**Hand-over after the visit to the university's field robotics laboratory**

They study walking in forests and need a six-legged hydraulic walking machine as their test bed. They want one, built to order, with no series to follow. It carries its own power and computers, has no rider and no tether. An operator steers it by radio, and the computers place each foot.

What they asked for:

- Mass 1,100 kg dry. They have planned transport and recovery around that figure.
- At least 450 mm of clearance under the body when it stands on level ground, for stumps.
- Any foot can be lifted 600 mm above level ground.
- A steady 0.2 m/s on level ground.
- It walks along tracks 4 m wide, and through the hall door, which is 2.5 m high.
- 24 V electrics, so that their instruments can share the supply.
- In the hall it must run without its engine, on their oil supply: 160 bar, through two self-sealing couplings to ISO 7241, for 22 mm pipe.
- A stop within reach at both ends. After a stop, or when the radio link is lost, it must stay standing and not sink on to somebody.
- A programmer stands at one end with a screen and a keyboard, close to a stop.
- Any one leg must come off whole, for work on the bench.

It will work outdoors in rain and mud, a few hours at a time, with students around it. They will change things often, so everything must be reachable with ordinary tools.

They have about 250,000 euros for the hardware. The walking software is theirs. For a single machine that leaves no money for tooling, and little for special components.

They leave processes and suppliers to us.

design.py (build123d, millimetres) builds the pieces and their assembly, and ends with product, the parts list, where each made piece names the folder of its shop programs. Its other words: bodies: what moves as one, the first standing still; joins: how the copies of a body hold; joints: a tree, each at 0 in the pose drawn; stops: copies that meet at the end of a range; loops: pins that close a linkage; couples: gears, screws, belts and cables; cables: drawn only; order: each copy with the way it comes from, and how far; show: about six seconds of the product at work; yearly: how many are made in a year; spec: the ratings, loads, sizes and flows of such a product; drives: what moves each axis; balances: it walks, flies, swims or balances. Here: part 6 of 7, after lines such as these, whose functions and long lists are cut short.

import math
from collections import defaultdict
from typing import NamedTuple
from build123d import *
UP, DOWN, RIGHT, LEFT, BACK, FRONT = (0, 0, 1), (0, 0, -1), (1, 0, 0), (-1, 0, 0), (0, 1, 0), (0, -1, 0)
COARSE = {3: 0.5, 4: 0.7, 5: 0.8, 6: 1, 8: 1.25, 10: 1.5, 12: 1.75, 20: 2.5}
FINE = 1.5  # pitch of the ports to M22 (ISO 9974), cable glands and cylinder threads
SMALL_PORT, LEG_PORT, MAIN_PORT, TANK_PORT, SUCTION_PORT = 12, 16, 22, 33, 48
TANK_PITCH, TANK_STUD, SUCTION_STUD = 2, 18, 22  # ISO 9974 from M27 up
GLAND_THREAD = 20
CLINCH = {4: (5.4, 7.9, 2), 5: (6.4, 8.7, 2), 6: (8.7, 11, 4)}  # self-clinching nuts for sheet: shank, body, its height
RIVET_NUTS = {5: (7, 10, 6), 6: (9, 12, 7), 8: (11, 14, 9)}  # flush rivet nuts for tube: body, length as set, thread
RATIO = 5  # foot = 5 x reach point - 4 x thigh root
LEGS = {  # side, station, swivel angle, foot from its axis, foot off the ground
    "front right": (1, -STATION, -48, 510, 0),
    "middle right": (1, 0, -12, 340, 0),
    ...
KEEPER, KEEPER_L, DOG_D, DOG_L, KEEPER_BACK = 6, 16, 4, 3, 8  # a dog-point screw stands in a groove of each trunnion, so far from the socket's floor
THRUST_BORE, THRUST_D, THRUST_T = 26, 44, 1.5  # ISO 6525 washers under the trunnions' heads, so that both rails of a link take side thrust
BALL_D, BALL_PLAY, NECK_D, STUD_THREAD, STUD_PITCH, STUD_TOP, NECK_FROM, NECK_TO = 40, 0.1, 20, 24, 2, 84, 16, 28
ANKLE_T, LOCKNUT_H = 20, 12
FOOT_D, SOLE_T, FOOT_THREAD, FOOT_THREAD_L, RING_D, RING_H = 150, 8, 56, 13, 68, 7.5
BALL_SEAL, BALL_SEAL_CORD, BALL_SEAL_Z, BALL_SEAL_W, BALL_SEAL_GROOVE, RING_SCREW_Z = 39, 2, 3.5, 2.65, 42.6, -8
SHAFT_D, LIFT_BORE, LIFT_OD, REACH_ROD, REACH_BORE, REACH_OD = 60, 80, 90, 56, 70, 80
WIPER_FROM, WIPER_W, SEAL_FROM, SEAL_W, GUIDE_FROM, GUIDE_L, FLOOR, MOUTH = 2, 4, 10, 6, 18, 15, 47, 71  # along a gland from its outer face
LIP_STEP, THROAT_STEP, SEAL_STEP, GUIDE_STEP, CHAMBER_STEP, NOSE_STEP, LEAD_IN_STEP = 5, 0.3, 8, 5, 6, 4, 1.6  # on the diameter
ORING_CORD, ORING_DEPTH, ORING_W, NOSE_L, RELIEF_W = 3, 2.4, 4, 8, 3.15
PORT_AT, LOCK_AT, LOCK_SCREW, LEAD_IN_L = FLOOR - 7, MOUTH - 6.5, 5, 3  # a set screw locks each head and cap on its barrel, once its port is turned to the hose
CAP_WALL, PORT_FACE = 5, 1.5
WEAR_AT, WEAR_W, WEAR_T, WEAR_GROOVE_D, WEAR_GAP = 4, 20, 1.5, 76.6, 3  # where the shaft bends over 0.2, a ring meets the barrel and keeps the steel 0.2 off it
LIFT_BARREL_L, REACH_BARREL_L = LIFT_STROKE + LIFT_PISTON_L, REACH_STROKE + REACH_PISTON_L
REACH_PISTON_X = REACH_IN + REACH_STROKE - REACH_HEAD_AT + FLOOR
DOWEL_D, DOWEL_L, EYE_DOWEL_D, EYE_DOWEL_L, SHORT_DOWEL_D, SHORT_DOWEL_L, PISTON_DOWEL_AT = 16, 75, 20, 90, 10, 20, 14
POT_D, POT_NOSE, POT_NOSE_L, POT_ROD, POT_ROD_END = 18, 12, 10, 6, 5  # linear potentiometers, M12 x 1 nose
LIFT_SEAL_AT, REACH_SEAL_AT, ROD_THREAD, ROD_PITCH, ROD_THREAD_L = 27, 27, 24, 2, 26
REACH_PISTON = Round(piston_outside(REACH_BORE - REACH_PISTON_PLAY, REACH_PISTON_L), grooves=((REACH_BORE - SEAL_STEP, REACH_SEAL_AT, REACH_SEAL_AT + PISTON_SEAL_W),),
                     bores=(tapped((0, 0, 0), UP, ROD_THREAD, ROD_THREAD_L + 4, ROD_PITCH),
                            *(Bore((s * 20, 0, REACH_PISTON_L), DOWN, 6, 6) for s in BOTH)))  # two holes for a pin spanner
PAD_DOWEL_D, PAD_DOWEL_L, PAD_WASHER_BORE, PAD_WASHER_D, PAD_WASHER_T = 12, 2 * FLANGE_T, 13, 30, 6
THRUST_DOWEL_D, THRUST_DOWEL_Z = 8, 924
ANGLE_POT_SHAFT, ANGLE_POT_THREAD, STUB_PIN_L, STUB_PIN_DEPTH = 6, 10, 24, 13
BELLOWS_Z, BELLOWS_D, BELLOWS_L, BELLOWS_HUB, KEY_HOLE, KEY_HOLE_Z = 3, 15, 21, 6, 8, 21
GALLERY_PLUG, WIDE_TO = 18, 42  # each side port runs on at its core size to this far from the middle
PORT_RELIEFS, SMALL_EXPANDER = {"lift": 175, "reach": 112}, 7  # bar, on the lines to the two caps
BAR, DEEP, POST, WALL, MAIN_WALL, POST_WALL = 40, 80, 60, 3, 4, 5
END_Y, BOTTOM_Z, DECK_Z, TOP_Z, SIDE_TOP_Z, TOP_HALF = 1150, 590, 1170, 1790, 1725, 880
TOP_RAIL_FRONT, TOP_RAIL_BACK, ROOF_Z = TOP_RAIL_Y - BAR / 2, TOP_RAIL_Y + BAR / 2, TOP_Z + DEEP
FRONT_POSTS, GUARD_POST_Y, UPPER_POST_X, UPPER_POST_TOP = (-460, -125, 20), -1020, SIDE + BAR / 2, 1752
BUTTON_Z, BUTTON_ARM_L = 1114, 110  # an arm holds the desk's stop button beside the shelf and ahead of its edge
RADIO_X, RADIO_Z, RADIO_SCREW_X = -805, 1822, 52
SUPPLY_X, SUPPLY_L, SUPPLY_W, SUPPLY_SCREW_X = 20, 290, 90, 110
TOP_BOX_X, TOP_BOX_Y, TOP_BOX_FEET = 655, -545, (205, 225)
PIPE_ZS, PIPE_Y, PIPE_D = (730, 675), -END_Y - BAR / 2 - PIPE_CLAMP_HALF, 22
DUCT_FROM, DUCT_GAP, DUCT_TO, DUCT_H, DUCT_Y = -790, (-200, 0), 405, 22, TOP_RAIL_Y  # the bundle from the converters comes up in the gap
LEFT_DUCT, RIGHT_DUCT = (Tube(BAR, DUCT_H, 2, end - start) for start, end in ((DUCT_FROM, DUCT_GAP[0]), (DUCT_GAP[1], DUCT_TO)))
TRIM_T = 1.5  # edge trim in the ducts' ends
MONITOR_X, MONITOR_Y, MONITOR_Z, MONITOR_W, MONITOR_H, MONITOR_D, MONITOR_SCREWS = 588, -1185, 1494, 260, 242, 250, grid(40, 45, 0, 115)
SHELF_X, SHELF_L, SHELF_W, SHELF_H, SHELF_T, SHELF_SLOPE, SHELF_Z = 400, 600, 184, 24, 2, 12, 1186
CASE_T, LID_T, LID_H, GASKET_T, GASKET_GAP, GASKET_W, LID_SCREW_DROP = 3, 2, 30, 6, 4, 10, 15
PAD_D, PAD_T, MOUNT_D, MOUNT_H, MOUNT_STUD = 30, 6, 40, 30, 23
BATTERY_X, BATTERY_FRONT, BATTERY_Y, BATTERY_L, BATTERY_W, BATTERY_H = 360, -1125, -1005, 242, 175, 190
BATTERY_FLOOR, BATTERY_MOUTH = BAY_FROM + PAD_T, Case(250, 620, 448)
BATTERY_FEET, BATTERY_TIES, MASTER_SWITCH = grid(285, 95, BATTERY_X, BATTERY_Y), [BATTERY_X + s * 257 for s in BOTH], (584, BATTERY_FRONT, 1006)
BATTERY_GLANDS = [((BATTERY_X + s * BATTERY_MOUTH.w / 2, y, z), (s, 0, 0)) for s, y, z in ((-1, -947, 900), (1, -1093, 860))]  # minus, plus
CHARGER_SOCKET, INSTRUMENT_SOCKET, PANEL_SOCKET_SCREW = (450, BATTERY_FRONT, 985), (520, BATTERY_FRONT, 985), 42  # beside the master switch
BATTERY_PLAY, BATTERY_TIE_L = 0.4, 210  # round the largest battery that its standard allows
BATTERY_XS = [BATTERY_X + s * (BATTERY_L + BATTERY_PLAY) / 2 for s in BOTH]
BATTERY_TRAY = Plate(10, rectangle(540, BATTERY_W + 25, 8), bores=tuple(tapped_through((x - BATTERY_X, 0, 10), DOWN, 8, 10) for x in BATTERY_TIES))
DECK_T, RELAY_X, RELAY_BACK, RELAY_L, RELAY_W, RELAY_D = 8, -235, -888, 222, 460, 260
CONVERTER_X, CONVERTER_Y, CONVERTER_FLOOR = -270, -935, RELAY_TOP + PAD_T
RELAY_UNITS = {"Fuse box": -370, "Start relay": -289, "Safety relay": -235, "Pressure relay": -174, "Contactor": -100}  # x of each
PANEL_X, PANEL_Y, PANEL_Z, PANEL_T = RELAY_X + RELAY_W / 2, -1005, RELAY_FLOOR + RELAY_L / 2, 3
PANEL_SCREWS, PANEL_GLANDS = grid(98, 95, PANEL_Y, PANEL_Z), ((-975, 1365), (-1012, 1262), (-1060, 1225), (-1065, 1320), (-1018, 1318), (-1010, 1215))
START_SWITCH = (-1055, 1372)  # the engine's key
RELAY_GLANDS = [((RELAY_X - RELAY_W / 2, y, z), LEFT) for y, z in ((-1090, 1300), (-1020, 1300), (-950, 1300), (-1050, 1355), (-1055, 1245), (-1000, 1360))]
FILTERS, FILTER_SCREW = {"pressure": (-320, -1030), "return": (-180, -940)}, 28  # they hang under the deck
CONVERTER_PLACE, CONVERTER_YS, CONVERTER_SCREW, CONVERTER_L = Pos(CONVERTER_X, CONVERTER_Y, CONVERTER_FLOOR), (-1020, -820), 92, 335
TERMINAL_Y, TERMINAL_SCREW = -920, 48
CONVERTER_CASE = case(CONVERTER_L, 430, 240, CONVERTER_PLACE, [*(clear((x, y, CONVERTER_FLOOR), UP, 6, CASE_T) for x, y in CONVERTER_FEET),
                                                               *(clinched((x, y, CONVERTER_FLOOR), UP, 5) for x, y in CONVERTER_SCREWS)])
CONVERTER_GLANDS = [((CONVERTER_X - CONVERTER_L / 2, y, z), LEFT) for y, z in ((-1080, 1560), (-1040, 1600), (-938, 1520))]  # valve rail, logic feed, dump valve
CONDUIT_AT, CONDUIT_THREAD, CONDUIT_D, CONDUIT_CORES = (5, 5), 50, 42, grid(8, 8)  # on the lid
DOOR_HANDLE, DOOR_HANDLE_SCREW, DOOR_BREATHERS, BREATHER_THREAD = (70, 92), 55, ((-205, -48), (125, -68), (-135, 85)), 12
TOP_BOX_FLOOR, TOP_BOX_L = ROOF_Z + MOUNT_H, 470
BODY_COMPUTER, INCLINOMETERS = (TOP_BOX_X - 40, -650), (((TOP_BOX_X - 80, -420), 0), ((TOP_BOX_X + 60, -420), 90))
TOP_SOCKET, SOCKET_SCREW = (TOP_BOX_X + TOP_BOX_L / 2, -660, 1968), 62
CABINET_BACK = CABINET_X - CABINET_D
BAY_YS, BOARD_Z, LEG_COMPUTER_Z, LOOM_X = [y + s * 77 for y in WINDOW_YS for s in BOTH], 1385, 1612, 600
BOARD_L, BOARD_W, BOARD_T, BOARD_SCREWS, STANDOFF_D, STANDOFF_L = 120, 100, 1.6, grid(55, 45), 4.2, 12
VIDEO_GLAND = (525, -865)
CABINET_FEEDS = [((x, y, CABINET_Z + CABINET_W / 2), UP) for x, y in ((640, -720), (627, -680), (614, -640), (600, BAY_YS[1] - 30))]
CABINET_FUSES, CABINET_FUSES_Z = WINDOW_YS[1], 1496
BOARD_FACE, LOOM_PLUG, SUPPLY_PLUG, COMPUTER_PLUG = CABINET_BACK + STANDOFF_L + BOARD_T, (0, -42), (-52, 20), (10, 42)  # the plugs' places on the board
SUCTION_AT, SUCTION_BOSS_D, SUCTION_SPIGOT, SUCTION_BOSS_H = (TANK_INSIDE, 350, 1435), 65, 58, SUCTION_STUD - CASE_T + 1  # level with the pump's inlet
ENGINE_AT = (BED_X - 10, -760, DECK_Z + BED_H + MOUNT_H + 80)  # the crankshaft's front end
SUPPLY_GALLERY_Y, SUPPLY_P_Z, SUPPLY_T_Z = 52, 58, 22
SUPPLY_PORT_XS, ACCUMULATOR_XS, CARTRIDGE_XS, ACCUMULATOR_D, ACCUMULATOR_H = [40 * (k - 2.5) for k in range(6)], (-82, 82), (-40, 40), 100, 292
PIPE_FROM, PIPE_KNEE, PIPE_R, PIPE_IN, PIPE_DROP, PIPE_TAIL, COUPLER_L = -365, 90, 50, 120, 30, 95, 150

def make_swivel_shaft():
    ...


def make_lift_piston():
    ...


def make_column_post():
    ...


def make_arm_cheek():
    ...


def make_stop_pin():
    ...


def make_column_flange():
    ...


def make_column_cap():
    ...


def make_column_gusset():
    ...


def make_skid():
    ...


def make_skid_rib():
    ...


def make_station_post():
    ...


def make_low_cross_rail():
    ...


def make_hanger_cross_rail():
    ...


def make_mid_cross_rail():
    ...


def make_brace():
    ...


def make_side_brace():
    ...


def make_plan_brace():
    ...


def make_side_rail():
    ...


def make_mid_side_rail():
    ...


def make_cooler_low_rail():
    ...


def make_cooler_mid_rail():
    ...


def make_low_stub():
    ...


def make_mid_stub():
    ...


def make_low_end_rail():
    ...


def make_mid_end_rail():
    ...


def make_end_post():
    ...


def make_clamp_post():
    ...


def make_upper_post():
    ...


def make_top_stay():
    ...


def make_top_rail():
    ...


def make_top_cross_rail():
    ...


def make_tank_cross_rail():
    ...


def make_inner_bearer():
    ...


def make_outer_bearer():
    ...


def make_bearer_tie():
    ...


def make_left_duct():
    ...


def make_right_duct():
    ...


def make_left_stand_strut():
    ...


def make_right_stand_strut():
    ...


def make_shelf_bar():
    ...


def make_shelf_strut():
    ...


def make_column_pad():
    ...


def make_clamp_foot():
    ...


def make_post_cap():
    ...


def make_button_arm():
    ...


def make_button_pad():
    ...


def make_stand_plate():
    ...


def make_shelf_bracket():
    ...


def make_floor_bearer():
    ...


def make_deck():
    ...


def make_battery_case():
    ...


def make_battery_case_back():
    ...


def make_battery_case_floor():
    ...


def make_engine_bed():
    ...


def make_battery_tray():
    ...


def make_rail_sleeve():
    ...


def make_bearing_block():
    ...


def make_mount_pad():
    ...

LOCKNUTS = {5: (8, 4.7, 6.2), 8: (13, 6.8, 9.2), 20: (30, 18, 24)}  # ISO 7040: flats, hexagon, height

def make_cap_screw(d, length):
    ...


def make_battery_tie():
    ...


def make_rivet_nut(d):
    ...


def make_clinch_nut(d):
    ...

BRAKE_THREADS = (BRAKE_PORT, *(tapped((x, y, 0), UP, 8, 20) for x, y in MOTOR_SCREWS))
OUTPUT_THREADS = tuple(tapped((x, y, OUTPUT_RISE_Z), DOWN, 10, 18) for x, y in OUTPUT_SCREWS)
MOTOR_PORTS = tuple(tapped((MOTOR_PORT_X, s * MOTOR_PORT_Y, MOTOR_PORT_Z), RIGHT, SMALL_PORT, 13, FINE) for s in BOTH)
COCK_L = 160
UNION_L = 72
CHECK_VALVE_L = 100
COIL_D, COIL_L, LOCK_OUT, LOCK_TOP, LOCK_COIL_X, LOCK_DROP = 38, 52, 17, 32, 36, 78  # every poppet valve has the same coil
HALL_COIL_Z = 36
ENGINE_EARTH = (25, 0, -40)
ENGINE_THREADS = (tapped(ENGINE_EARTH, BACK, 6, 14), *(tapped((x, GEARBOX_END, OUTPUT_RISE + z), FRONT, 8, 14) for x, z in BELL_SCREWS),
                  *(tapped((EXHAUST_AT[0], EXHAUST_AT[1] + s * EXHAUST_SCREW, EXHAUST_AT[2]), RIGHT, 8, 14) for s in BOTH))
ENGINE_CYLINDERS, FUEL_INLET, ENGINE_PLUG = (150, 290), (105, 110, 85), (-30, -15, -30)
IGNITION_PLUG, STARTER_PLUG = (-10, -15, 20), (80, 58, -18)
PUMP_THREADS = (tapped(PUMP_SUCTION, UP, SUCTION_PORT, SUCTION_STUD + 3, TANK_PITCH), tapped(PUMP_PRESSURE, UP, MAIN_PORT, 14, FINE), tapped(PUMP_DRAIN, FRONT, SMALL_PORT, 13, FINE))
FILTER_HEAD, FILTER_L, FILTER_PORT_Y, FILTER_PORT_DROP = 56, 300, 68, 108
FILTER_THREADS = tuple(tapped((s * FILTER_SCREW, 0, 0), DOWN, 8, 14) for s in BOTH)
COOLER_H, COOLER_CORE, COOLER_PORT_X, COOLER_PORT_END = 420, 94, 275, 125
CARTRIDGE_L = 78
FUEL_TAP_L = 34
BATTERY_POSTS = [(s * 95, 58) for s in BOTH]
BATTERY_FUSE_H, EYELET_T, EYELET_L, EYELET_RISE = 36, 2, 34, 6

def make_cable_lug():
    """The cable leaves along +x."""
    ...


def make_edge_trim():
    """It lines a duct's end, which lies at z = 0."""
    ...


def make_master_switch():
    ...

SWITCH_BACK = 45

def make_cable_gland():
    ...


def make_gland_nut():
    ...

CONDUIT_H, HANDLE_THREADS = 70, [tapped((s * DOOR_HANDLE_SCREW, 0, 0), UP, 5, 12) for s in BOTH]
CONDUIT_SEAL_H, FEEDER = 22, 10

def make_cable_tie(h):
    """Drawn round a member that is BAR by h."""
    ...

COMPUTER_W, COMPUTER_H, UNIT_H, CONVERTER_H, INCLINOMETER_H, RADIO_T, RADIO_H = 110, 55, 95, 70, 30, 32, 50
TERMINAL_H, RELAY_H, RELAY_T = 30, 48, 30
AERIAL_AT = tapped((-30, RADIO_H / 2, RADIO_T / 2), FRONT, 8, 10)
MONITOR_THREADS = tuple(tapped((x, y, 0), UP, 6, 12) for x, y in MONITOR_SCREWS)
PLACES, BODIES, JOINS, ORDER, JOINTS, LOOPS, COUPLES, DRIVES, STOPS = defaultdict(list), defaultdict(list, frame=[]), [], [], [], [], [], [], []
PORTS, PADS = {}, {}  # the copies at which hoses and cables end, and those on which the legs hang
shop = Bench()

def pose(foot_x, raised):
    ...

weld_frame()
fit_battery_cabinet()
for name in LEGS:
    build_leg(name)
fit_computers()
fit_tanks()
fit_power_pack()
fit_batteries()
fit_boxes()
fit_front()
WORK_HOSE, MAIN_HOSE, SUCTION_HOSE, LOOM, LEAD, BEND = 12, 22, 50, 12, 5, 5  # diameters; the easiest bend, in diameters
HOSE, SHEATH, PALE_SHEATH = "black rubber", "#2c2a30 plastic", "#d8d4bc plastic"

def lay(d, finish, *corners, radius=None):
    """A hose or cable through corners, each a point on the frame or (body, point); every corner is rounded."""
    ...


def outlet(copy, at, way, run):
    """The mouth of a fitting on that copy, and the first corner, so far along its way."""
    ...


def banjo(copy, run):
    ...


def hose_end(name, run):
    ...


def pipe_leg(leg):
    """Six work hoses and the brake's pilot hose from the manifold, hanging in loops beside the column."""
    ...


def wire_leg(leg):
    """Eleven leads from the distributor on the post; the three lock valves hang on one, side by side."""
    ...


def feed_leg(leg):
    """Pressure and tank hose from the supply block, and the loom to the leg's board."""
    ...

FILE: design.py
def pipe_body():
    def filter_port(name, s, z):
        x, y = FILTERS[name]
        return [(x, y + s * FILTER_PORT_Y, DECK_Z - FILTER_PORT_DROP), (x, y + s * FILTER_PORT_Y, z)]

    def cooler_port(s, run):
        return outlet("Cooler-1", (s * COOLER_PORT_X, s * 150, COOLER_PORT_END), UP, run)

    block_y = TOP_RAIL_BACK + SUPPLY_GALLERY_Y
    inlet, = hose_end("pump in", 0)[:1]
    lay(SUCTION_HOSE, HOSE, outlet("Suction cock-1", (0, 0, COCK_L), UP, 0)[0], (inlet[1][0], *SUCTION_AT[1:]), inlet)
    lay(WORK_HOSE, HOSE, *banjo(PORTS["pump drain"], 90), (-200, -80, 1600), *banjo(PORTS["drain"], 128)[::-1])
    lay(MAIN_HOSE, HOSE, *outlet(PORTS["pump out"], (0, 0, CHECK_VALVE_L), UP, 110), (160, 282, 830), (100, -500, 830), (-60, -720, 830), *filter_port("pressure", 1, 830)[::-1])
    lay(MAIN_HOSE, HOSE, *filter_port("pressure", -1, 790), (-490, -990, 860), (-480, block_y, 920), *hose_end((-1, SUPPLY_P_Z), 303)[::-1])
    lay(MAIN_HOSE, HOSE, *hose_end((-1, SUPPLY_T_Z), 130), (-400, -600, 1700), (-420, -125, 1600), *cooler_port(1, 140)[::-1])
    lay(MAIN_HOSE, HOSE, *cooler_port(-1, 120), (-180, -675, 780), *filter_port("return", 1, 790)[::-1])
    lay(MAIN_HOSE, HOSE, *filter_port("return", -1, 760), (-30, -900, 760), (-30, -640, 1000), *hose_end("return", 240)[::-1])
    for z, port, x in zip(PIPE_ZS, (SUPPLY_T_Z, SUPPLY_P_Z), (143, 183)):
        mouth = hose_end((1, port), x)
        lay(MAIN_HOSE, HOSE, (PIPE_FROM, PIPE_Y + PIPE_IN + UNION_L, z), (PIPE_FROM, block_y, z), (mouth[1][1][0], block_y, z), *mouth[::-1])
    lay(8, HOSE, *outlet("Fuel tap-1", (0, 0, FUEL_TAP_L), UP, 40), (-300, -800, 1290), (ENGINE_AT[0] + FUEL_INLET[0], -800, 1290),
        *outlet("Engine-1", FUEL_INLET, FRONT, 150)[::-1])

def wire_body():
    # batteries, master switch and relay box
    post_y, post_z = BATTERY_Y + BATTERY_POSTS[0][1], BATTERY_FLOOR + CASE_T + BATTERY_H + 18
    minus, left, right, plus = (middle + x for middle in BATTERY_XS for x, _ in BATTERY_POSTS)
    unit_y, (fuses, starter, relay, timer, contactor) = RELAY_BACK - CASE_T - UNIT_H, RELAY_UNITS.values()
    (engine_y, engine_z), (monitor_y, monitor_z), (battery_y, battery_z), (desk_y, desk_z), ignition, start = PANEL_GLANDS
    ((_, _, earth_z), _), ((_, gland_y, gland_z), _) = BATTERY_GLANDS
    switch_x, switch_y, switch_z = MASTER_SWITCH

    def lug(name, run):
        return outlet(PORTS[name], (EYELET_L, 0, EYELET_RISE), RIGHT, run)

    lay(10, SHEATH, (left + 9, post_y, post_z - 8), (right - 9, post_y, post_z - 8))
    lay(10, SHEATH, (minus, post_y, post_z), (minus, post_y, earth_z), (-12, post_y, earth_z), (-12, post_y, 700), *lug("battery earth", 50)[::-1])
    lay(10, SHEATH, *lug("engine earth", 22), (ENGINE_AT[0] + ENGINE_EARTH[0], -845, 1268), (60, -845, 1200), *lug(("deck earth", 1), 50)[::-1])
    lay(10, "red plastic", (plus, post_y, post_z + BATTERY_FUSE_H - 18), (plus, post_y, switch_z), (switch_x, switch_y + 90, switch_z),
        (switch_x, switch_y + 45, switch_z))
    # the charger on the batteries' side of the master switch, and the instruments behind it
    (charger_x, front, charger_z), outlet_x = CHARGER_SOCKET, INSTRUMENT_SOCKET[0]
    lay(10, "red plastic", (charger_x, front, charger_z + 6), (charger_x, post_y, charger_z + 6), (charger_x, post_y, post_z + 8), (plus - 14, post_y, post_z + 8))
    lay(10, SHEATH, (charger_x, front, charger_z - 6), (charger_x, front + 65, charger_z - 6), (minus + 56, front + 65, charger_z - 6),
        (minus + 56, post_y, post_z - 8), (minus + 9, post_y, post_z - 8))
    lay(6, "red plastic", (switch_x - 9, switch_y + 32, switch_z), (outlet_x, switch_y + 32, charger_z + 4), (outlet_x, front, charger_z + 4))
    lay(6, SHEATH, (outlet_x, front, charger_z - 4), (outlet_x, front + 40, charger_z - 4), (charger_x + 8.5, front + 40, charger_z),
        (charger_x + 8.5, front, charger_z))
    lay(12, PALE_SHEATH, (switch_x, switch_y + 32, switch_z - 9), (switch_x, switch_y + 32, gland_z), (775, gland_y, gland_z), (775, -1108, 1180), (130, -1108, 1180),
        (75, battery_y, battery_z),
        (fuses + 25, battery_y, battery_z), (fuses + 25, battery_y, 1310), (fuses + 25, unit_y, 1310))
    lay(12, SHEATH, *outlet("Engine-1", ENGINE_PLUG, FRONT, 90), (ENGINE_AT[0] + ENGINE_PLUG[0], engine_y, engine_z), (-60, engine_y, engine_z), (-200, -1070, 1350),
        (fuses - 10, -1070, 1325), (fuses - 10, unit_y, 1325))
    lay(8, "#4c8a50 plastic", (fuses, unit_y, monitor_z), (fuses, monitor_y, monitor_z), (62, monitor_y, monitor_z), (62, -1105, 1192), (MONITOR_X, -1105, 1192),
        (MONITOR_X, -965, 1300), (MONITOR_X, -965, MONITOR_Z))
    lay(8, PALE_SHEATH, (MONITOR_X - 30, -965, MONITOR_Z), (MONITOR_X - 30, -965, 1300), (MONITOR_X - 30, -1121, 1185), (74, -1121, 1185), (74, -1190, 1185),
        (74, -1190, 880), (140, -1190, 880), (140, -1190, SHELF_Z + 2))
    lay(6, SHEATH, (fuses + 50, unit_y + 30, PANEL_Z), (relay - 22.5, unit_y + 30, PANEL_Z))
    lay(6, SHEATH, (relay + 22.5, unit_y + 30, PANEL_Z), (contactor - 35, unit_y + 30, PANEL_Z))
    lay(10, SHEATH, (fuses + 40, unit_y, 1285), (fuses + 40, -1030, 1285), (contactor - 15, -1030, 1285), (contactor - 15, unit_y, 1285))

    # minus to the frame, cooler fan, and the two risers: the valve rail from the contactor, and the converters' own feed from the fuse box
    (riser_y, riser_z), (fan_y, fan_z), (minus_y, minus_z), (logic_y, logic_z), (loop_y, loop_z), dump = (at[1:] for at, _ in RELAY_GLANDS)
    lay(10, SHEATH, (fuses - 50, minus_y, minus_z), (-540, minus_y, minus_z), (-540, -900, 1220), *lug(("deck earth", -1), 70)[::-1])
    converter_top, terminal_top = (CONVERTER_FLOOR + CASE_T + high for high in (CONVERTER_H, TERMINAL_H))
    (inlet_y, inlet_z), (feed_y, feed_z), (dump_y, dump_z) = (at[1:] for at, _ in CONVERTER_GLANDS)
    lay(8, "#6cb4b0 plastic", (fuses - 30, unit_y, fan_z), (fuses - 30, fan_y, fan_z), (-520, fan_y, fan_z), (-580, -1090, 1195), (-580, -1000, 1020), (-440, -700, 1020),
        *outlet("Cooler-1", (0, 0, COOLER_CORE + 85), UP, 80)[::-1])
    lay(12, "#5878a0 plastic", (contactor + 15, unit_y, riser_z), (contactor + 15, riser_y, riser_z), (-582, riser_y, riser_z), (-520, riser_y, 1420),
        (-515, inlet_y, inlet_z), (CONVERTER_X - 30, inlet_y, inlet_z), (CONVERTER_X - 30, TERMINAL_Y, inlet_z), (CONVERTER_X - 30, TERMINAL_Y, terminal_top))
    lay(FEEDER, SHEATH, (fuses - 35, unit_y, 1330), (fuses - 35, logic_y, 1330), (-445, logic_y, logic_z), (-525, logic_y, logic_z), (-525, feed_y, feed_z),
        (CONVERTER_X - 70, feed_y, feed_z), (CONVERTER_X - 70, feed_y, converter_top))
    lay(8, SHEATH, (CONVERTER_X - 60, CONVERTER_YS[0] + 55, converter_top - 30), (CONVERTER_X - 60, CONVERTER_YS[1] - 55, converter_top - 30))

    # the engine's controls: the key is fed by the contactor, and works ignition and start relay; the pressure relay feeds the dump valve
    key_x, (key_y, key_z), top_y = PANEL_X + PANEL_T - SWITCH_BACK, START_SWITCH, RELAY_BACK - CASE_T - RELAY_H
    lay(LEAD, SHEATH, (key_x, key_y + 5, key_z), (contactor + 5, key_y + 5, key_z), (contactor + 5, -1030, 1335), (contactor + 5, unit_y, 1335))
    lay(LEAD, SHEATH, (key_x, key_y - 2, key_z + 5), (starter, key_y - 2, key_z + 5), (starter, -1005, 1332), (starter, top_y, 1332))
    lay(LEAD, SHEATH, (key_x, key_y - 2, key_z - 5), (key_x - 26, key_y - 2, key_z - 5), (key_x - 26, *ignition), (ENGINE_AT[0] + IGNITION_PLUG[0], *ignition),
        *outlet("Engine-1", IGNITION_PLUG, FRONT, 90)[::-1])
    lay(8, SHEATH, (starter, top_y, 1258), (starter, -975, 1258), (starter + 15, *start), (120, *start), *outlet("Engine-1", STARTER_PLUG, FRONT, 170)[::-1])
    lay(LEAD, SHEATH, *((x, y, 1302) for x, y in ((starter, top_y), (starter, unit_y - 16), (timer, unit_y - 16), (timer, top_y))))
    for a, b in ((fuses + 50, starter - RELAY_T / 2), (contactor - 35, timer + RELAY_T / 2)):
        lay(6, SHEATH, (a, top_y + 20, PANEL_Z), (b, top_y + 20, PANEL_Z))
    lay(6, SHEATH, (timer, top_y, 1332), (timer, -968, 1332), (timer - 20, *dump), (-515, *dump), (-515, dump_y, dump_z), (CONVERTER_X - 17, dump_y, dump_z),
        (CONVERTER_X - 17, dump_y, terminal_top))

    # the bundle in its sleeve over the top rail: two logic cables and the valve rail along the duct to the computer cabinet, and one cable to the dump valve
    x0, y0, floor = CONVERTER_X + CONDUIT_AT[0], CONVERTER_Y + CONDUIT_AT[1], ROOF_Z + RIGHT_DUCT.wall + TRIM_T
    fuse_x, mouth = CABINET_BACK + CASE_T + UNIT_H, CONVERTER_FLOOR + CONVERTER_CASE.h + GASKET_GAP + LID_T + CONDUIT_H
    bend, end = Vector(x0, y0, mouth + 84), Vector(-165, -864, 1874)
    lay(CONDUIT_D, "#3c3a40 plastic", (x0, y0, mouth), tuple(bend), tuple(end))
    way = (end - bend).normalized()
    for k, (u, v) in enumerate(CONDUIT_CORES[::-1]):
        start = ([(x0 + 3 * u, CONVERTER_YS[v > 0], converter_top + rise) for rise in (0, 50)] + [(x0 + u, y0 + v, 1600)] if k < 2 else [(x0 + u, y0 + v, terminal_top)])
        shift = Vector(u, v, -(u * way.X + v * way.Y) / (1 + way.Z))  # on the bend's mitre
        rise = [*start, tuple(bend + shift), tuple(end + shift + way * (52 if k < 3 else 36))]
        if k < 3:
            (x, y, _), lane, level = CABINET_FEEDS[k][0], DUCT_Y + FEEDER * (k - 1), CABINET_FUSES_Z + 20 * (k - 1)
            lay(FEEDER, SHEATH, *rise, (-40, lane, floor + 5), (x, lane, floor + 5), (x, y, floor + 5), (x, y, level), (x, CABINET_FUSES, level),
                (fuse_x, CABINET_FUSES, level), radius=90)
        else:
            lay(FEEDER, SHEATH, *rise, (-150, -690, floor + 18), (-150, -660, 1670), *outlet("Dump valve-1", (0, 0, CARTRIDGE_L), UP, 42)[::-1], radius=90)

    # the hall valve's coil hangs on the dump valve's
    block_y, coil_z, dump_x = TOP_RAIL_BACK + SUPPLY_GALLERY_Y, TOP_Z - CARTRIDGE_L / 2, SUPPLY_X + CARTRIDGE_XS[1] + COIL_D / 2
    coil, (_, (x, y, z)) = outlet("Hall valve-1", (COIL_D / 2, 40, HALL_COIL_Z), RIGHT, 30)
    lay(LEAD, SHEATH, coil, (x, y, z), (x, y, coil_z), (dump_x + 40, block_y, coil_z), (dump_x, block_y, coil_z))

    # the stop loop, out and back in each cable: one arm by the post's button and the radio to the body computer, one by the desk's button to the two at the rear
    face = CABINET_BACK + CASE_T + COMPUTER_H
    socket_x, socket_y, socket_z = TOP_SOCKET
    lay(6, SHEATH, (relay - 10, unit_y, 1258), (relay - 10, loop_y + 15, 1258), (fuses, loop_y, loop_z), (-520, loop_y, loop_z), (-620, -1090, 1195),
        (-UPPER_POST_X - 14, -1098, 1195), *outlet("Stop button-1", (-14, 26, 16), BACK, 26)[::-1])
    lay(6, SHEATH, *outlet("Stop button-1", (0, 26, 26), BACK, 80), *outlet("Radio-1", (0, -RADIO_H / 2, RADIO_T / 2), FRONT, 20)[::-1])
    lay(6, SHEATH, (RADIO_X, TOP_RAIL_FRONT - RADIO_T / 2, RADIO_Z + RADIO_H / 2), (RADIO_X, TOP_RAIL_FRONT - RADIO_T / 2, 1866), (DUCT_FROM - 55, -825, floor + 10),
        (DUCT_FROM - 45, DUCT_Y + 25, floor + 11.5), (DUCT_FROM - 15, DUCT_Y + 5, floor + 11.5), (socket_x + 60, DUCT_Y + 5, floor + 11.5),
        (socket_x + 60, socket_y - 35, floor + 11.5), (socket_x + 60, socket_y - 35, socket_z), (socket_x + 34, socket_y - 35, socket_z))
    lay(6, SHEATH, (relay + 10, unit_y, desk_z), (relay + 10, desk_y + 25, desk_z), (contactor, desk_y, desk_z), (110, desk_y, desk_z), (130, -1085, 1205), (708, -1085, 1205),
        (708, -1215, 1205), *outlet("Stop button-2", (-10, 26, 26), BACK, 65)[::-1])
    lay(6, SHEATH, *outlet("Stop button-2", (-15, -26, 26), FRONT, 45), (675, -1230, 1043), (675, -865, 1043), (648, -835, 1043), (648, 1100, 1043),
        *outlet("Stop button-3", (-20, 26, 26), BACK, 40)[::-1])
    lay(6, SHEATH, *outlet("Stop button-3", (-26, 0, 26), LEFT, 30), *((s * 570, END_Y + BAR / 2 + 4, BUTTON_Z) for s in (1, -1)),
        *outlet("Stop button-4", (26, 0, 26), RIGHT, 30)[::-1])

    # top box, monitor, and the computers' supply and network
    (x, y, _), _ = CABINET_FEEDS[3]
    lay(LOOM, SHEATH, (socket_x + 34, socket_y, socket_z), (socket_x + 76, socket_y, socket_z), (socket_x + 76, y, ROOF_Z + 14), (x, y, ROOF_Z + 14),
        (x, y, LEG_COMPUTER_Z), (face, y, LEG_COMPUTER_Z))
    x, y = VIDEO_GLAND
    lay(8, SHEATH, (x, -965, MONITOR_Z), (x, -965, 1215), (x, y, 1215), (x, y, LEG_COMPUTER_Z), (x, BAY_YS[0] - 59, LEG_COMPUTER_Z))
    box_top = TOP_BOX_FLOOR + CASE_T + COMPUTER_H
    lay(LOOM, SHEATH, (socket_x, socket_y, socket_z), (socket_x - 90, socket_y, socket_z), (BODY_COMPUTER[0] + 130, socket_y, box_top - 25),
        (BODY_COMPUTER[0] + 59, socket_y, box_top - 25))
    for (x, y), _ in INCLINOMETERS:
        near = BODY_COMPUTER[0] + (x - TOP_BOX_X) / 3
        lay(LEAD, SHEATH, (x, y, TOP_BOX_FLOOR + CASE_T + INCLINOMETER_H), (x, y, box_top + 25), (near, BODY_COMPUTER[1] + 30, box_top + 25),
            (near, BODY_COMPUTER[1] + 30, box_top))
    for k, y in enumerate(BAY_YS):
        (u, v), fuse = SUPPLY_PLUG, (CABINET_FUSES + (36 if y > CABINET_FUSES else -36), CABINET_FUSES_Z + 25 * (abs(k - 2.5) - 1.5))
        lay(6, SHEATH, (fuse_x, *fuse), (fuse_x + 24, *fuse), (fuse_x + 24, y + u, BOARD_Z + v), (BOARD_FACE, y + u, BOARD_Z + v))
        (u, v), plug = COMPUTER_PLUG, y + (35 if y > CABINET_FUSES else -35)
        lay(8, "grey plastic", (BOARD_FACE, y + u, BOARD_Z + v), (face + 26, y + u, BOARD_Z + v), (face + 26, plug, LEG_COMPUTER_Z - 35), (face, plug, LEG_COMPUTER_Z - 35))
    for a, b in zip(BAY_YS, BAY_YS[1:]):
        lay(LEAD, "grey plastic", *((x, y, LEG_COMPUTER_Z + 30) for x, y in ((face, a + 40), (face + 18, a + 40), (face + 18, b - 40), (face, b - 40))))


for name in LEGS:
    pipe_leg(name)
    wire_leg(name)
    feed_leg(name)
pipe_body()
wire_body()


# ================================================================ the parts list

ALUMINIUM, STRONG_ALUMINIUM, SHEET, STEEL, ALLOY = "aluminium 6061-T6", "aluminium 7075-T6", "aluminium 5052-H32", "structural steel S355", "alloy steel 42CrMo4"
PALE, GREY, DARK, BLACK, BRIGHT = "#e6e2c8 paint", "#8c8a80 paint", "#26232b paint", "black plastic", "zinc steel"


def made(material, finish, *names):
    return {name: {"folder": name.lower().replace(" ", "_"), "material": material, "finish": finish} for name in names}


def bought(name, material, finish, grams, *threads):
    return {"bought": name, "material": material, "finish": finish, "grams": grams, **({"threads": list(threads)} if threads else {})}


def male(d, z0, z1, pitch=FINE):
    return {"male": True, "d": d, "pitch": pitch, "from": [0, 0, z0], "to": [0, 0, z1]}


def female(d, z0, z1, pitch=FINE):
    return {**male(d, z0, z1, pitch), "male": False}


def taps(*bores):
    return [{"male": False, "d": b.tap, "pitch": b.pitch, "from": list(b.at), "to": list(Vector(b.at) + Vector(b.along) * b.thread)} for b in bores]


GEAR_MOTOR = ("shaft-mounted hydraulic gear motor 1500 N m with torque arm: orbital motor 32 cm3 with cross-line reliefs 175 bar, "
              "spring brake 100 N m released at 20 bar, and planetary reducer 25:1")
ENGINE = "air-cooled two-cylinder ultralight engine 38 kW with 2.58:1 gearbox, governor, pulse fuel pump, battery ignition, electric starter with solenoid and 28 V 55 A alternator"
PUMP = "pressure-compensated axial piston pump 35 cm3, 160 bar, SAE B"
SWIVEL_BEARING, ANGLE_POT = "sealed spherical plain bearing GE 60 UK-2RS, 60 x 90 x 44", "rotary potentiometer 5k, IP67, 6 mm shaft"
LIFT_SENSOR, REACH_SENSOR = "linear potentiometer 5k, 200 mm stroke, IP67", "linear potentiometer 5k, 110 mm stroke, IP67"
MONITOR = "10 inch picture-tube monitor 24 V 30 W"
LOCK_VALVE = "banjo-mounted solenoid poppet lock valve, shut without current, 24 V 0.7 A, with vented overload relief 175 bar and hose tail DN6"

# Every thread without a locknut is set with thread locker, those of reach piston and foot ring too. The 42CrMo4 bar is bought quenched and tempered.
PIECES = {
    **made(ALUMINIUM, PALE, "Station post", "Low cross rail", "Hanger cross rail", "Mid cross rail", "Brace", "Side brace", "Plan brace", "Clamp foot",
           "Side rail", "Mid side rail", "Cooler low rail", "Cooler mid rail",
           "Low stub", "Mid stub", "Low end rail", "Mid end rail", "End post", "Clamp post", "Upper post", "Post cap", "Top stay", "Top rail", "Top cross rail",
           "Tank cross rail",
           "Inner bearer", "Outer bearer", "Bearer tie", "Left duct", "Right duct", "Column pad", "Floor bearer", "Battery tray", "Deck", "Left stand strut",
           "Right stand strut",
           "Stand plate", "Shelf bracket", "Shelf bar", "Shelf strut", "Rail sleeve", "Button arm", "Button pad", "Tank boss", "Small boss", "Suction boss", "Hatch ring"),
    **made(SHEET, PALE, "Engine bed", "Shelf", "Battery case", "Battery case floor", "Battery case back", "Battery lid", "Relay case", "Relay case floor",
           "Relay case top", "Relay door",
           "Converter case", "Converter case end", "Converter gland end", "Top case", "Top case left end", "Top case right end", "Top lid", "Computer case",
           "Computer case end", "Computer case front", "Tank baffle", "Hatch cover",
           "Computer lid", "Oil tank", "Oil tank end", "Oil tank side", "Tank lug", "Fuel tank shell", "Fuel tank belly", "Fuel tank front", "Fuel tank back"),
    **made(SHEET, GREY, "Converter lid", "Loom guard"),
    **made(SHEET, DARK, "Connector panel", "Duct clip"),
    **made(STEEL, DARK, "Column post", "Column flange", "Arm cheek", "Bearing block", "Column cap", "Column gusset", "Skid", "Skid rib", "Bearing cap", "Thigh rail",
           "Lower rail",
           "Shank rail", "Link rung", "Knee rung", "Upper rung", "Bottom rung", "Pin sleeve", "Bush sleeve", "Ankle plate", "Short link", "Short link tie", "Shaft spacer",
           "Service pipe"),
    **made("mild steel S235", DARK, "Bell foot"),
    **made(STEEL, PALE, "Lift barrel", "Reach barrel"),
    **made(STEEL, "zinc steel", "Battery clamp"),
    **made(ALUMINIUM, DARK, "Top arm", "Bell housing"),
    **made(ALUMINIUM, "aluminium", "Manifold", "Supply block", "Bearing cover", "Foot"),
    **made(ALUMINIUM, "dark grey anodised aluminium", "Foot ring"),
    **made(STRONG_ALUMINIUM, PALE, "Lift head", "Lift cap", "Reach cap"),
    **made(ALLOY, DARK, "Reach head"),
    **made(ALLOY, "zinc steel", "Link pin", "Lift trunnion", "Reach trunnion", "Ball stud", "Swivel coupling"),
    **made(ALLOY, "chrome", "Reach arm"),
    **made("hardened shaft steel", "chrome", "Swivel shaft"),
    **made("phosphor bronze", "bronze", "Reach piston", "Ball cup"),
    **made(ALLOY, "steel", "Lift piston", "Stop pin"),
    **made("stainless steel 304", "stainless steel", "Pot bracket", "Tailpipe", "Exhaust hanger"),
    **made("rubber NBR", "black rubber", "Hatch gasket"),
    **made("rubber NR", "black rubber", "Sole", "Mount pad"),
    **made("foam", "black foam", "Battery gasket", "Relay gasket", "Converter gasket", "Top gasket", "Computer gasket"),
    **made("FR4", "green", "Leg board"),
    **made(SHEET, PALE, "Return deflector"),
    **{f"Screw M{d}x{length}": {"bought": f"ISO4762 M{d}x{length}"} for d, length in ((4, 8), (4, 10), (5, 10), (5, 12), (5, 20), (5, 50), (6, 10), (6, 12), (6, 16),
            (6, 20), (6, 25),
        (6, 40), (8, 12), (8, 16), (8, 20), (8, 25), (8, 30), (8, 40), (8, 60), (8, 65), (8, 70), (8, 160),
        (10, 25), (10, 45), (10, 50), (12, 35), (20, 90))},
    **{f"Button screw M{d}x{length}": {"bought": f"ISO7380 M{d}x{length}"} for d, length in ((5, 8), (5, 12), (8, 20))},
    **{f"Nut M{d}": {"bought": f"ISO7040 M{d}"} for d in LOCKNUTS},
    **{f"O-ring {d}": {"bought": f"ORING {d}x{ORING_CORD}", "material": "rubber NBR"} for d in (SHAFT_D, LIFT_OD - NOSE_STEP, REACH_OD - NOSE_STEP)},
    **{f"Clinch nut M{d}": {"bought": f"CLINCH M{d}"} for d in CLINCH},
    "Stud nut": {"bought": f"ISO4035 M{STUD_THREAD}x{STUD_PITCH}"},
    "Board screw": {"bought": "ISO7045 M3x6"},
    "Standoff": {"bought": f"STANDOFF M3x{STANDOFF_L}"},
    "Set screw": {"bought": f"ISO4026 M{LOCK_SCREW}x{CAP_WALL}"},
    "Key plug": {"bought": f"ISO4026 M{KEY_HOLE}x{KEY_HOLE}"},
    "Keeper screw": bought(f"dog-point set screw ISO 4028, M{KEEPER} x {KEEPER_L}", "steel", "steel", 2.5, male(KEEPER, 0, DOG_L - KEEPER_L, COARSE[KEEPER])),
    "Lifting eye": bought("lifting eye bolt DIN 580, M8", "steel", BRIGHT, 60, male(8, 0, -13, COARSE[8])),
    "Pad washer": bought(f"thick washer DIN 7349, {PAD_WASHER_BORE} x {PAD_WASHER_D} x {PAD_WASHER_T}", "steel", BRIGHT, 27),
    "Stub pin": {"bought": f"ISO2338 {ANGLE_POT_SHAFT}x{STUB_PIN_L}"},
    f"O-ring {BALL_SEAL}": {"bought": f"ORING {BALL_SEAL}x{BALL_SEAL_CORD}", "material": "rubber NBR"},
    "Battery tie": {"bought": f"ROD M8x{BATTERY_TIE_L}"},
    **{f"Rivet nut M{d}": bought(f"flush rivet nut M{d}", "steel", BRIGHT, d - 3.5,
                                 female(d, thread - length, -length, COARSE[d])) for d, (_, length, thread) in RIVET_NUTS.items()},
    **{name: bought(f"heavy coiled spring dowel pin ISO 8748, {d} x {length}", "steel", "steel", round(0.0046 * d * d * length))
       for name, d, length in (("Dowel", DOWEL_D, DOWEL_L), ("Eye dowel", EYE_DOWEL_D, EYE_DOWEL_L), ("Short dowel", SHORT_DOWEL_D, SHORT_DOWEL_L),
                               ("Thrust dowel", THRUST_DOWEL_D, DOWEL_L), ("Pad dowel", PAD_DOWEL_D, PAD_DOWEL_L))},
    "Long bush": bought("flanged PTFE-lined bush ISO 3547, 25 x 28 x 21.5", "phosphor bronze", "bronze", 25),
    "Short bush": bought("flanged PTFE-lined bush ISO 3547, 25 x 28 x 16.5", "phosphor bronze", "bronze", 20),
    "Thrust washer": bought(f"PTFE-lined thrust washer ISO 6525, {THRUST_BORE} x {THRUST_D} x {THRUST_T}", "phosphor bronze", "bronze", 12),
    "Lift guide bush": bought("PTFE-lined bush ISO 3547, 60 x 65, cut to 15", "phosphor bronze", "bronze", 58),
    "Reach guide bush": bought("PTFE-lined bush ISO 3547, 56 x 61, cut to 15", "phosphor bronze", "bronze", 54),
    "Lift rod seal": bought("U-ring rod seal 60 x 68 x 6", "rubber NBR", "black rubber", 5),
    "Reach rod seal": bought("U-ring rod seal 56 x 64 x 6", "rubber NBR", "black rubber", 4),
    "Lift wiper": bought("snap-in rod wiper seal 60 x 68 x 4/6", "rubber NBR", "black rubber", 3),
    "Reach wiper": bought("snap-in rod wiper seal 56 x 64 x 4/6", "rubber NBR", "black rubber", 3),
    "Lift piston seal": bought("double-acting piston seal 80 x 72 x 6 with back-up rings", "rubber NBR", "black rubber", 6),
    "Wear ring": {**bought(f"bronze-filled PTFE guide strip {WEAR_W} x {WEAR_T}, cut to length", "PTFE", "brown plastic", 22), "flexible": True},
    "Reach piston seal": bought("double-acting piston seal 70 x 62 x 6", "rubber NBR", "black rubber", 5),
    "Bearing inner ring": bought(SWIVEL_BEARING, "steel", "steel", 500),
    "Bearing outer ring": bought(SWIVEL_BEARING, "steel", "steel", 580),
    "Swivel reducer": bought(GEAR_MOTOR, "steel", DARK, 7500),
    "Reducer output": bought(GEAR_MOTOR, "steel", "steel", 3400, *taps(*OUTPUT_THREADS)),
    "Swivel brake": bought(GEAR_MOTOR, "steel", "#b4ad94 paint", 6000, *taps(*BRAKE_THREADS)),
    "Torque bush": bought("bonded rubber bush 20 x 50 x 60, 20 kN", "steel", "black rubber", 450),
    "Bellows coupling": bought("bellows coupling with clamp hubs, bores 6 and 6, 0.6 mm axial and 2 deg", "stainless steel", "stainless steel", 9),
    "Swivel motor": bought(GEAR_MOTOR, "cast iron", PALE, 4600, *taps(*MOTOR_PORTS)),
    "Motor rotor": bought(GEAR_MOTOR, "steel", "steel", 650),
    "Angle pot": bought(ANGLE_POT, "aluminium", "aluminium", 70, male(ANGLE_POT_THREAD, 0, -10, 1)),
    "Angle pot shaft": bought(ANGLE_POT, "stainless steel", "stainless steel", 15),
    "Lift pot": bought(LIFT_SENSOR, "aluminium", "aluminium", 130, male(POT_NOSE, 0, -POT_NOSE_L, 1)),
    "Lift pot rod": bought(LIFT_SENSOR, "stainless steel", "stainless steel", 65, male(POT_ROD_END, 0, -10, COARSE[POT_ROD_END])),
    "Reach pot": bought(REACH_SENSOR, "aluminium", "aluminium", 90, male(POT_NOSE, 0, -POT_NOSE_L, 1)),
    "Reach pot rod": bought(REACH_SENSOR, "stainless steel", "stainless steel", 65, male(POT_ROD_END, 0, -10, COARSE[POT_ROD_END])),
    "Valve": bought("proportional directional valve ISO 4401-03, 24 L/min, 25 Hz, two coils 24 V 0.8 A, with port seals", "steel", BRIGHT, 1900),
    "Lock valve": bought(LOCK_VALVE, "steel", BRIGHT, 600, male(SMALL_PORT, 0, -10)),
    "Lift lock valve": bought(f"{LOCK_VALVE} beside the coil", "steel", BRIGHT, 600, male(SMALL_PORT, 0, -10)),
    **{f"{axis.capitalize()} relief": bought(f"relief and refill valve cartridge M16x1.5, {bar} bar, 25 L/min", "steel", BRIGHT, 80, male(LEG_PORT, 0, -9))
       for axis, bar in PORT_RELIEFS.items()},
    "Gallery plug": bought("port plug ISO 9974-4, M18x1.5", "steel", BRIGHT, 32, male(GALLERY_PLUG, 0, -12)),
    "Bleed plug": bought("port plug ISO 9974-4, M12x1.5", "steel", BRIGHT, 14, male(SMALL_PORT, 0, -10)),
    "Expander": bought("expander sealing plug 9 mm, 345 bar", "steel", "steel", 2),
    "Small expander": bought("expander sealing plug 7 mm, 345 bar", "steel", "steel", 1.4),
    "Pressure sensor": bought("pressure sensor 250 bar, 0.5 to 4.5 V", "stainless steel", "stainless steel", 70, male(SMALL_PORT, 0, -10)),
    "Distributor": bought("passive lead distributor, 11 M12 plugs and one M23 plug, IP67", "PA6", BLACK, 380),
    "Small banjo": bought("banjo hose fitting M12x1.5, DN6, with sealing rings", "steel", BRIGHT, 70, male(SMALL_PORT, 0, -10)),
    "Leg banjo": bought("banjo hose fitting M16x1.5, DN10, with sealing rings", "steel", BRIGHT, 130, male(LEG_PORT, 0, -10)),
    "Leg hose end": bought("straight hose fitting M16x1.5, DN10, with sealing ring", "steel", BRIGHT, 80, male(LEG_PORT, 0, -11)),
    "Main hose end": bought("straight hose fitting M22x1.5, DN16, with sealing ring", "steel", BRIGHT, 150, male(MAIN_PORT, 0, -11)),
    "Tank hose end": bought("check valve M33x2, 0.5 bar, with hose fitting DN16 and sealing ring", "steel", BRIGHT, 320, male(TANK_PORT, 0, -TANK_STUD, TANK_PITCH)),
    "Suction hose end": bought("straight hose fitting M48x2, DN38, with sealing ring", "steel", BRIGHT, 650, male(SUCTION_PORT, 0, -SUCTION_STUD, TANK_PITCH)),
    "Suction cock": bought("full-bore ball cock M48x2 with hose fitting DN38 and lockable lever", "brass", "nickel", 1500, male(SUCTION_PORT, 0, -SUCTION_STUD, TANK_PITCH)),
    "Sump plug": bought("magnetic port plug ISO 9974-4, M33x2", "steel", BRIGHT, 130, male(TANK_PORT, 0, -16, TANK_PITCH)),
    "Level glass": bought("oil sight glass M33x2", "aluminium", "aluminium", 40, male(TANK_PORT, 0, -14, TANK_PITCH)),
    "Pipe union": bought("cutting-ring union ISO 8434-1, 22 L, with hose fitting DN16", "steel", BRIGHT, 270),
    "Check valve": bought("check valve M22x1.5 with hose fitting DN16, 100 L/min", "steel", BRIGHT, 330, male(MAIN_PORT, 0, -11)),
    "Return check valve": bought("check valve M22x1.5 with hose fitting DN16, 100 L/min, opening at 5 bar", "steel", BRIGHT, 330, male(MAIN_PORT, 0, -11)),
    "Hall valve": bought("solenoid poppet valve M22x1.5 with hose fitting DN16, 100 L/min, shut without current, 24 V 0.8 A", "steel", BRIGHT, 850,
                         male(MAIN_PORT, 0, -11)),
    "Engine": bought(ENGINE, "aluminium", "#1c1b1e paint", 46000, *taps(*ENGINE_THREADS)),
    "Engine shaft": bought(ENGINE, "steel", "steel", 500),
    "Pump": bought(PUMP, "cast iron", "#1c1b1e paint", 17000, *taps(*PUMP_THREADS)),
    "Pump shaft": bought(PUMP, "steel", "steel", 400),
    "Jaw coupling": bought("flexible jaw coupling size 28, keyed bores 25 and 22.2", "steel", "steel", 1400),
    "Silencer": bought("double-walled exhaust silencer for the engine, with down pipe and band clamp", "steel", "blackened steel", 5200),
    "Flex joint": bought("braided flexible exhaust joint for 40 mm pipe, with band clamp", "stainless steel", "stainless steel", 550),
    "Rubber mount": bought("vibration mount 40 x 30, M8 stud and nut", "steel", "black rubber", 90, male(8, 0, -MOUNT_STUD, COARSE[8]),
                           female(8, MOUNT_H, MOUNT_H - 14, COARSE[8])),
    "Filter": bought("in-line oil filter 10 micron, 100 L/min, 210 bar, with hose elbows", "steel", "#1c1b1e paint", 5500, *taps(*FILTER_THREADS)),
    "Cooler": bought("oil cooler 23 kW with fan 24 V 200 W and guard", "aluminium", "#1c1b1e paint", 21000),
    "Accumulator": bought("bladder accumulator 1.5 L, 210 bar", "steel", "#d8402c paint", 5000, male(MAIN_PORT, 0, -11)),
    "Relief valve": bought("relief valve cartridge 175 bar", "steel", BRIGHT, 250, male(MAIN_PORT, 0, -12)),
    "Dump valve": bought("solenoid dump valve cartridge, open without current, 24 V 0.8 A", "steel", BLACK, 420, male(MAIN_PORT, 0, -12)),
    "Filler cap": bought("vented filler cap M33x2", "PA6", BLACK, 40, male(TANK_PORT, 0, -11, TANK_PITCH)),
    "Fuel tap": bought("fuel tap M12x1.5", "brass", "brass", 60, male(SMALL_PORT, 0, -12)),
    "Hose clamp half": bought("half of a twin hose clamp DIN 3015, group 2, 16 mm", "PP", BLACK, 12),
    "Pipe clamp half": bought("half of a pipe clamp DIN 3015, group 3, 22 mm", "PP", BLACK, 12),
    "Quick coupling": bought("self-sealing quick coupling ISO 7241, for 22 mm pipe", "steel", "chrome", 600),
    "Battery": bought("sealed lead-acid battery 12 V 60 Ah", "PP", BLACK, 18000),
    "Battery fuse": bought("fuse 125 A in a battery post clamp", "brass", BLACK, 90),
    "Cable lug": bought("ring lug M6 for 16 mm2", "copper", "copper", 8),
    "Edge trim": bought("grommet strip for 2 mm sheet, cut to length", "rubber EPDM", "black rubber", 3),
    "Master switch": bought("battery master switch 200 A", "PA6", BLACK, 90, male(GLAND_THREAD, 0, -8)),
    "Cable gland": bought("cable gland M20x1.5", "brass", "nickel", 35, male(GLAND_THREAD, 0, -9)),
    "Gland nut": bought("gland locknut M20x1.5", "brass", "nickel", 6, female(GLAND_THREAD, 0, 4)),
    "Conduit fitting": bought("conduit fitting M50x1.5", "PA6", BLACK, 150, male(CONDUIT_THREAD, 0, -14)),
    "Conduit nut": bought("gland locknut M50x1.5", "PA6", BLACK, 12, female(CONDUIT_THREAD, 0, 8)),
    "Conduit seal": bought("sealing insert for four 10 mm cables, M50", "rubber EPDM", "black rubber", 30),
    "Door handle": bought("bow handle 110 mm with M5 inserts", "PA6", BLACK, 30, *taps(*HANDLE_THREADS)),
    "Breather": bought("membrane breather M12x1.5, IP67", "PA6", BLACK, 4, male(BREATHER_THREAD, 0, -8)),
    "Breather nut": bought("gland locknut M12x1.5", "PA6", BLACK, 1, female(BREATHER_THREAD, 0, 4)),
    "Post tie": bought("cable tie 4.8 x 200", "PA6", BLACK, 1.2),
    "Rail tie": bought("cable tie 4.8 x 300", "PA6", BLACK, 1.8),
    "Terminal block": bought("terminal block 60 A, with a separate way and 3 A fuse for the dump valve", "PA6", "grey plastic", 120),
    "Computer": bought("embedded PC with network and RS-232 ports, 24 V 12 W", "aluminium", "aluminium", 900),
    "Inclinometer": bought("inclinometer +-45 deg, 5 V", "aluminium", BLACK, 110),
    "Converter": bought("isolated DC converter 24 V to 24 V, 150 W", "aluminium", "aluminium", 1500),
    "Fuse box": bought("fuse box, 8 ways, 100 A", "PA6", BLACK, 450),
    "Safety relay": bought("safety relay 24 V with watchdog input", "PA6", "yellow plastic", 300),
    "Contactor": bought("DC contactor 24 V 60 A", "PA6", "grey plastic", 550),
    "Start switch": bought("key switch 24 V 10 A with positions shop, off, run and a sprung start", "zinc", "nickel", 70, male(GLAND_THREAD, 0, -8)),
    "Start relay": bought("starter relay 24 V 30 A", "PA6", BLACK, 120),
    "Pressure relay": bought("on-delay relay 24 V 5 A, set to 5 s", "PA6", "grey plastic", 120),
    "Operator socket": bought("hooded socket, 16 poles, for the operator unit", "aluminium", DARK, 250),
    "Charger socket": bought("two-pole charger socket 24 V 75 A with cap", "PA6", BLACK, 250),
    "Instrument socket": bought("two-pole socket 24 V with 10 A fuse and cap", "PA6", BLACK, 150),
    "Keyboard": bought("sealed keyboard IP65 on hook-and-loop feet", "ABS", "#ece8d0 plastic", 900),
    "Radio": bought("radio modem 24 V 3 W with signal-loss relay", "ABS", "#f0d040 plastic", 250, *taps(AERIAL_AT)),
    "Aerial": bought("whip aerial, M8 foot", "stainless steel", "stainless steel", 60, male(8, 0, -8, COARSE[8])),

    "Stop button": bought("emergency stop button in its case, two break contacts", "aluminium", "#b8b4a8 paint", 260, male(GLAND_THREAD, 0, -8)),
    "Monitor": bought(MONITOR, "ABS", "#ece8d0 plastic", 5700, *taps(*MONITOR_THREADS)),
    "Screen rim": bought(MONITOR, "rubber EPDM", "black rubber", 20),
    "Screen": bought(MONITOR, "glass", "#3c3236 plastic", 300),
}

# Threads between made pieces
for kind, od, length in (("Lift", LIFT_OD, LIFT_BARREL_L), ("Reach", REACH_OD, REACH_BARREL_L)):
    PIECES[f"{kind} head"]["threads"] = PIECES[f"{kind} cap"]["threads"] = [female(od, MOUTH, FLOOR + NOSE_L + RELIEF_W)]
    PIECES[f"{kind} barrel"]["threads"] = [male(od, NOSE_L + RELIEF_W, MOUTH - FLOOR + 2), male(od, length - NOSE_L - RELIEF_W, length - MOUTH + FLOOR - 2)]
PIECES["Reach arm"]["threads"] = [male(ROD_THREAD, REACH_PISTON_X + ROD_THREAD_L, REACH_PISTON_X + 4, ROD_PITCH)]
PIECES["Battery tray"]["threads"] = taps(*(b._replace(thread=BATTERY_TRAY.t) for b in BATTERY_TRAY.bores))
PIECES["Reach piston"]["threads"] = taps(REACH_PISTON.bores[0])
PIECES["Ball stud"]["threads"], PIECES["Ankle plate"]["threads"] = [male(STUD_THREAD, STUD_TOP, NECK_TO, STUD_PITCH)], [female(STUD_THREAD, 0, ANKLE_T, STUD_PITCH)]
PIECES["Foot"]["threads"], PIECES["Foot ring"]["threads"] = [male(FOOT_THREAD, 0, 2.15 - FOOT_THREAD_L)], [female(FOOT_THREAD, -FOOT_THREAD_L, -3.15)]



STRIDE, STEP_HEIGHT, HIGH_STEP, STANCE = 420, 260, 440, 600
BEATS, HIGH_BEAT, STEP_SECONDS, SLOW_SECONDS = 8, 4, 0.8, 1.4  # the lifts average 81 mm/s at most, and all axes together take 45 to 65 of the pump's 85 L/min
STRIDE_AHEAD, PUMP_TURNS = 120, 3  # the stride is centred near the centre of mass, which lies ahead of the middle legs
TRIPODS = (("front right", "middle left", "rear right"), ("front left", "middle right", "rear left"))


def foot_at(leg, ahead, raised):
    """The joints' values that put a foot so far ahead of its column and so high, with its sole level."""
    side, _, swivel, foot_x, start = LEGS[leg]
    out = math.hypot(STANCE, ahead)
    values = {"swivel": -side * math.degrees(math.atan2(ahead, STANCE)) - swivel, "reach": (out - foot_x) / RATIO, "lift": (start - raised) / (RATIO - 1),
              "ankle.turn": pose(out, raised).shank - pose(foot_x, start).shank}
    return {f"{leg} {name}": round(value, 1) for name, value in values.items()}


def walk():
    cycle = ((0, 1), (1, 0), (0, 0), (-1, 0))  # along the stride, and lifted
    for beat in range(BEATS):
        move = {"pump drive": 360 * PUMP_TURNS * (beat + 1)}
        for phase, legs in enumerate(TRIPODS):
            along, lifted = cycle[(beat + 2 * phase) % len(cycle)]
            for leg in legs:
                move.update(foot_at(leg, STRIDE_AHEAD + along * STRIDE / 2, lifted * (HIGH_STEP if beat == HIGH_BEAT else STEP_HEIGHT)))
        yield {"move": move, "seconds": SLOW_SECONDS if beat in (0, HIGH_BEAT, HIGH_BEAT + 1) else STEP_SECONDS}


OIL_BAR, FOOT_LOAD = 160, 6000  # the lone leg of a tripod carries half the weight


def oil(bore, start, end):
    return {"of": "hydraulic oil", "bar": OIL_BAR, "bore": bore, "in": start, "out": end}


def copies(name, piece):
    return [place * piece for place in PLACES[name]]


if __name__ == "__main__":
    assembly = Compound(children=[
        *copies("Station post", make_station_post()),  # Station post
        *copies("Low cross rail", make_low_cross_rail()),  # Low cross rail
        *copies("Hanger cross rail", make_hanger_cross_rail()),  # Hanger cross rail
        *copies("Mid cross rail", make_mid_cross_rail()),  # Mid cross rail
        *copies("Brace", make_brace()),  # Brace
        *copies("Top rail", make_top_rail()),  # Top rail
        *copies("Rail sleeve", make_rail_sleeve()),  # Rail sleeve
        *copies("Column pad", make_column_pad()),  # Column pad
        *copies("Cooler low rail", make_cooler_low_rail()),  # Cooler low rail
        *copies("Cooler mid rail", make_cooler_mid_rail()),  # Cooler mid rail
        *copies("Side rail", make_side_rail()),  # Side rail
        *copies("Mid side rail", make_mid_side_rail()),  # Mid side rail
        *copies("Side brace", make_side_brace()),  # Side brace
        *copies("Plan brace", make_plan_brace()),  # Plan brace
        *copies("Button pad", make_button_pad()),  # Button pad
        *copies("Button arm", make_button_arm()),  # Button arm
        *copies("Clamp foot", make_clamp_foot()),  # Clamp foot
        *copies("Tank cross rail", make_tank_cross_rail()),  # Tank cross rail
        *copies("Top cross rail", make_top_cross_rail()),  # Top cross rail
        *copies("Low stub", make_low_stub()),  # Low stub
        *copies("Mid stub", make_mid_stub()),  # Mid stub
        *copies("Low end rail", make_low_end_rail()),  # Low end rail
        *copies("Mid end rail", make_mid_end_rail()),  # Mid end rail
        *copies("End post", make_end_post()),  # End post
        *copies("Clamp post", make_clamp_post()),  # Clamp post
        *copies("Upper post", make_upper_post()),  # Upper post
        *copies("Post cap", make_post_cap()),  # Post cap
        *copies("Top stay", make_top_stay()),  # Top stay
        *copies("Inner bearer", make_inner_bearer()),  # Inner bearer
        *copies("Bearer tie", make_bearer_tie()),  # Bearer tie
        *copies("Outer bearer", make_outer_bearer()),  # Outer bearer
        *copies("Left duct", make_left_duct()),  # Left duct
        *copies("Right duct", make_right_duct()),  # Right duct
        *copies("Floor bearer", make_floor_bearer()),  # Floor bearer
        *copies("Deck", make_deck()),  # Deck
        *copies("Engine bed", make_engine_bed()),  # Engine bed
        *copies("Left stand strut", make_left_stand_strut()),  # Left stand strut
        *copies("Right stand strut", make_right_stand_strut()),  # Right stand strut
        *copies("Stand plate", make_stand_plate()),  # Stand plate
        *copies("Shelf bracket", make_shelf_bracket()),  # Shelf bracket
        *copies("Shelf bar", make_shelf_bar()),  # Shelf bar
        *copies("Shelf strut", make_shelf_strut()),  # Shelf strut
        *copies("Edge trim", make_edge_trim()),  # Edge trim
        *copies("Post tie", make_cable_tie(BAR)),  # Post tie
        *copies("Rail tie", make_cable_tie(DEEP)),  # Rail tie
        *copies("Rivet nut M8", make_rivet_nut(8)),  # Rivet nut M8
        *copies("Rivet nut M6", make_rivet_nut(6)),  # Rivet nut M6
        *copies("Rivet nut M5", make_rivet_nut(5)),  # Rivet nut M5
        *copies("Battery case", make_battery_case()),  # Battery case
        *copies("Battery case floor", make_battery_case_floor()),  # Battery case floor
        *copies("Battery tray", make_battery_tray()),  # Battery tray
        *copies("Battery case back", make_battery_case_back()),  # Battery case back
        *copies("Clinch nut M6", make_clinch_nut(6)),  # Clinch nut M6
        *copies("Clinch nut M5", make_clinch_nut(5)),  # Clinch nut M5
        *copies("Battery tie", make_battery_tie()),  # Battery tie
        *copies("Cable gland", make_cable_gland()),  # Cable gland
        *copies("Gland nut", make_gland_nut()),  # Gland nut
        *copies("Mount pad", make_mount_pad()),  # Mount pad
        *copies("Screw M6x25", make_cap_screw(6, 25)),  # Screw M6x25
        *copies("Master switch", make_master_switch()),  # Master switch
        *copies("Cable lug", make_cable_lug()),  # Cable lug
        *copies("Screw M6x12", make_cap_screw(6, 12)),  # Screw M6x12
        *copies("Column post", make_column_post()),  # Column post
        *copies("Column flange", make_column_flange()),  # Column flange
        *copies("Arm cheek", make_arm_cheek()),  # Arm cheek
        *copies("Stop pin", make_stop_pin()),  # Stop pin
        *copies("Bearing block", make_bearing_block()),  # Bearing block
        *copies("Column cap", make_column_cap()),  # Column cap
        *copies("Skid", make_skid()),  # Skid
        *copies("Column gusset", make_column_gusset()),  # Column gusset
        *copies("Skid rib", make_skid_rib()),  # Skid rib
        *copies("Swivel shaft", make_swivel_shaft()),  # Swivel shaft
        *copies("Lift piston", make_lift_piston()),  # Lift piston
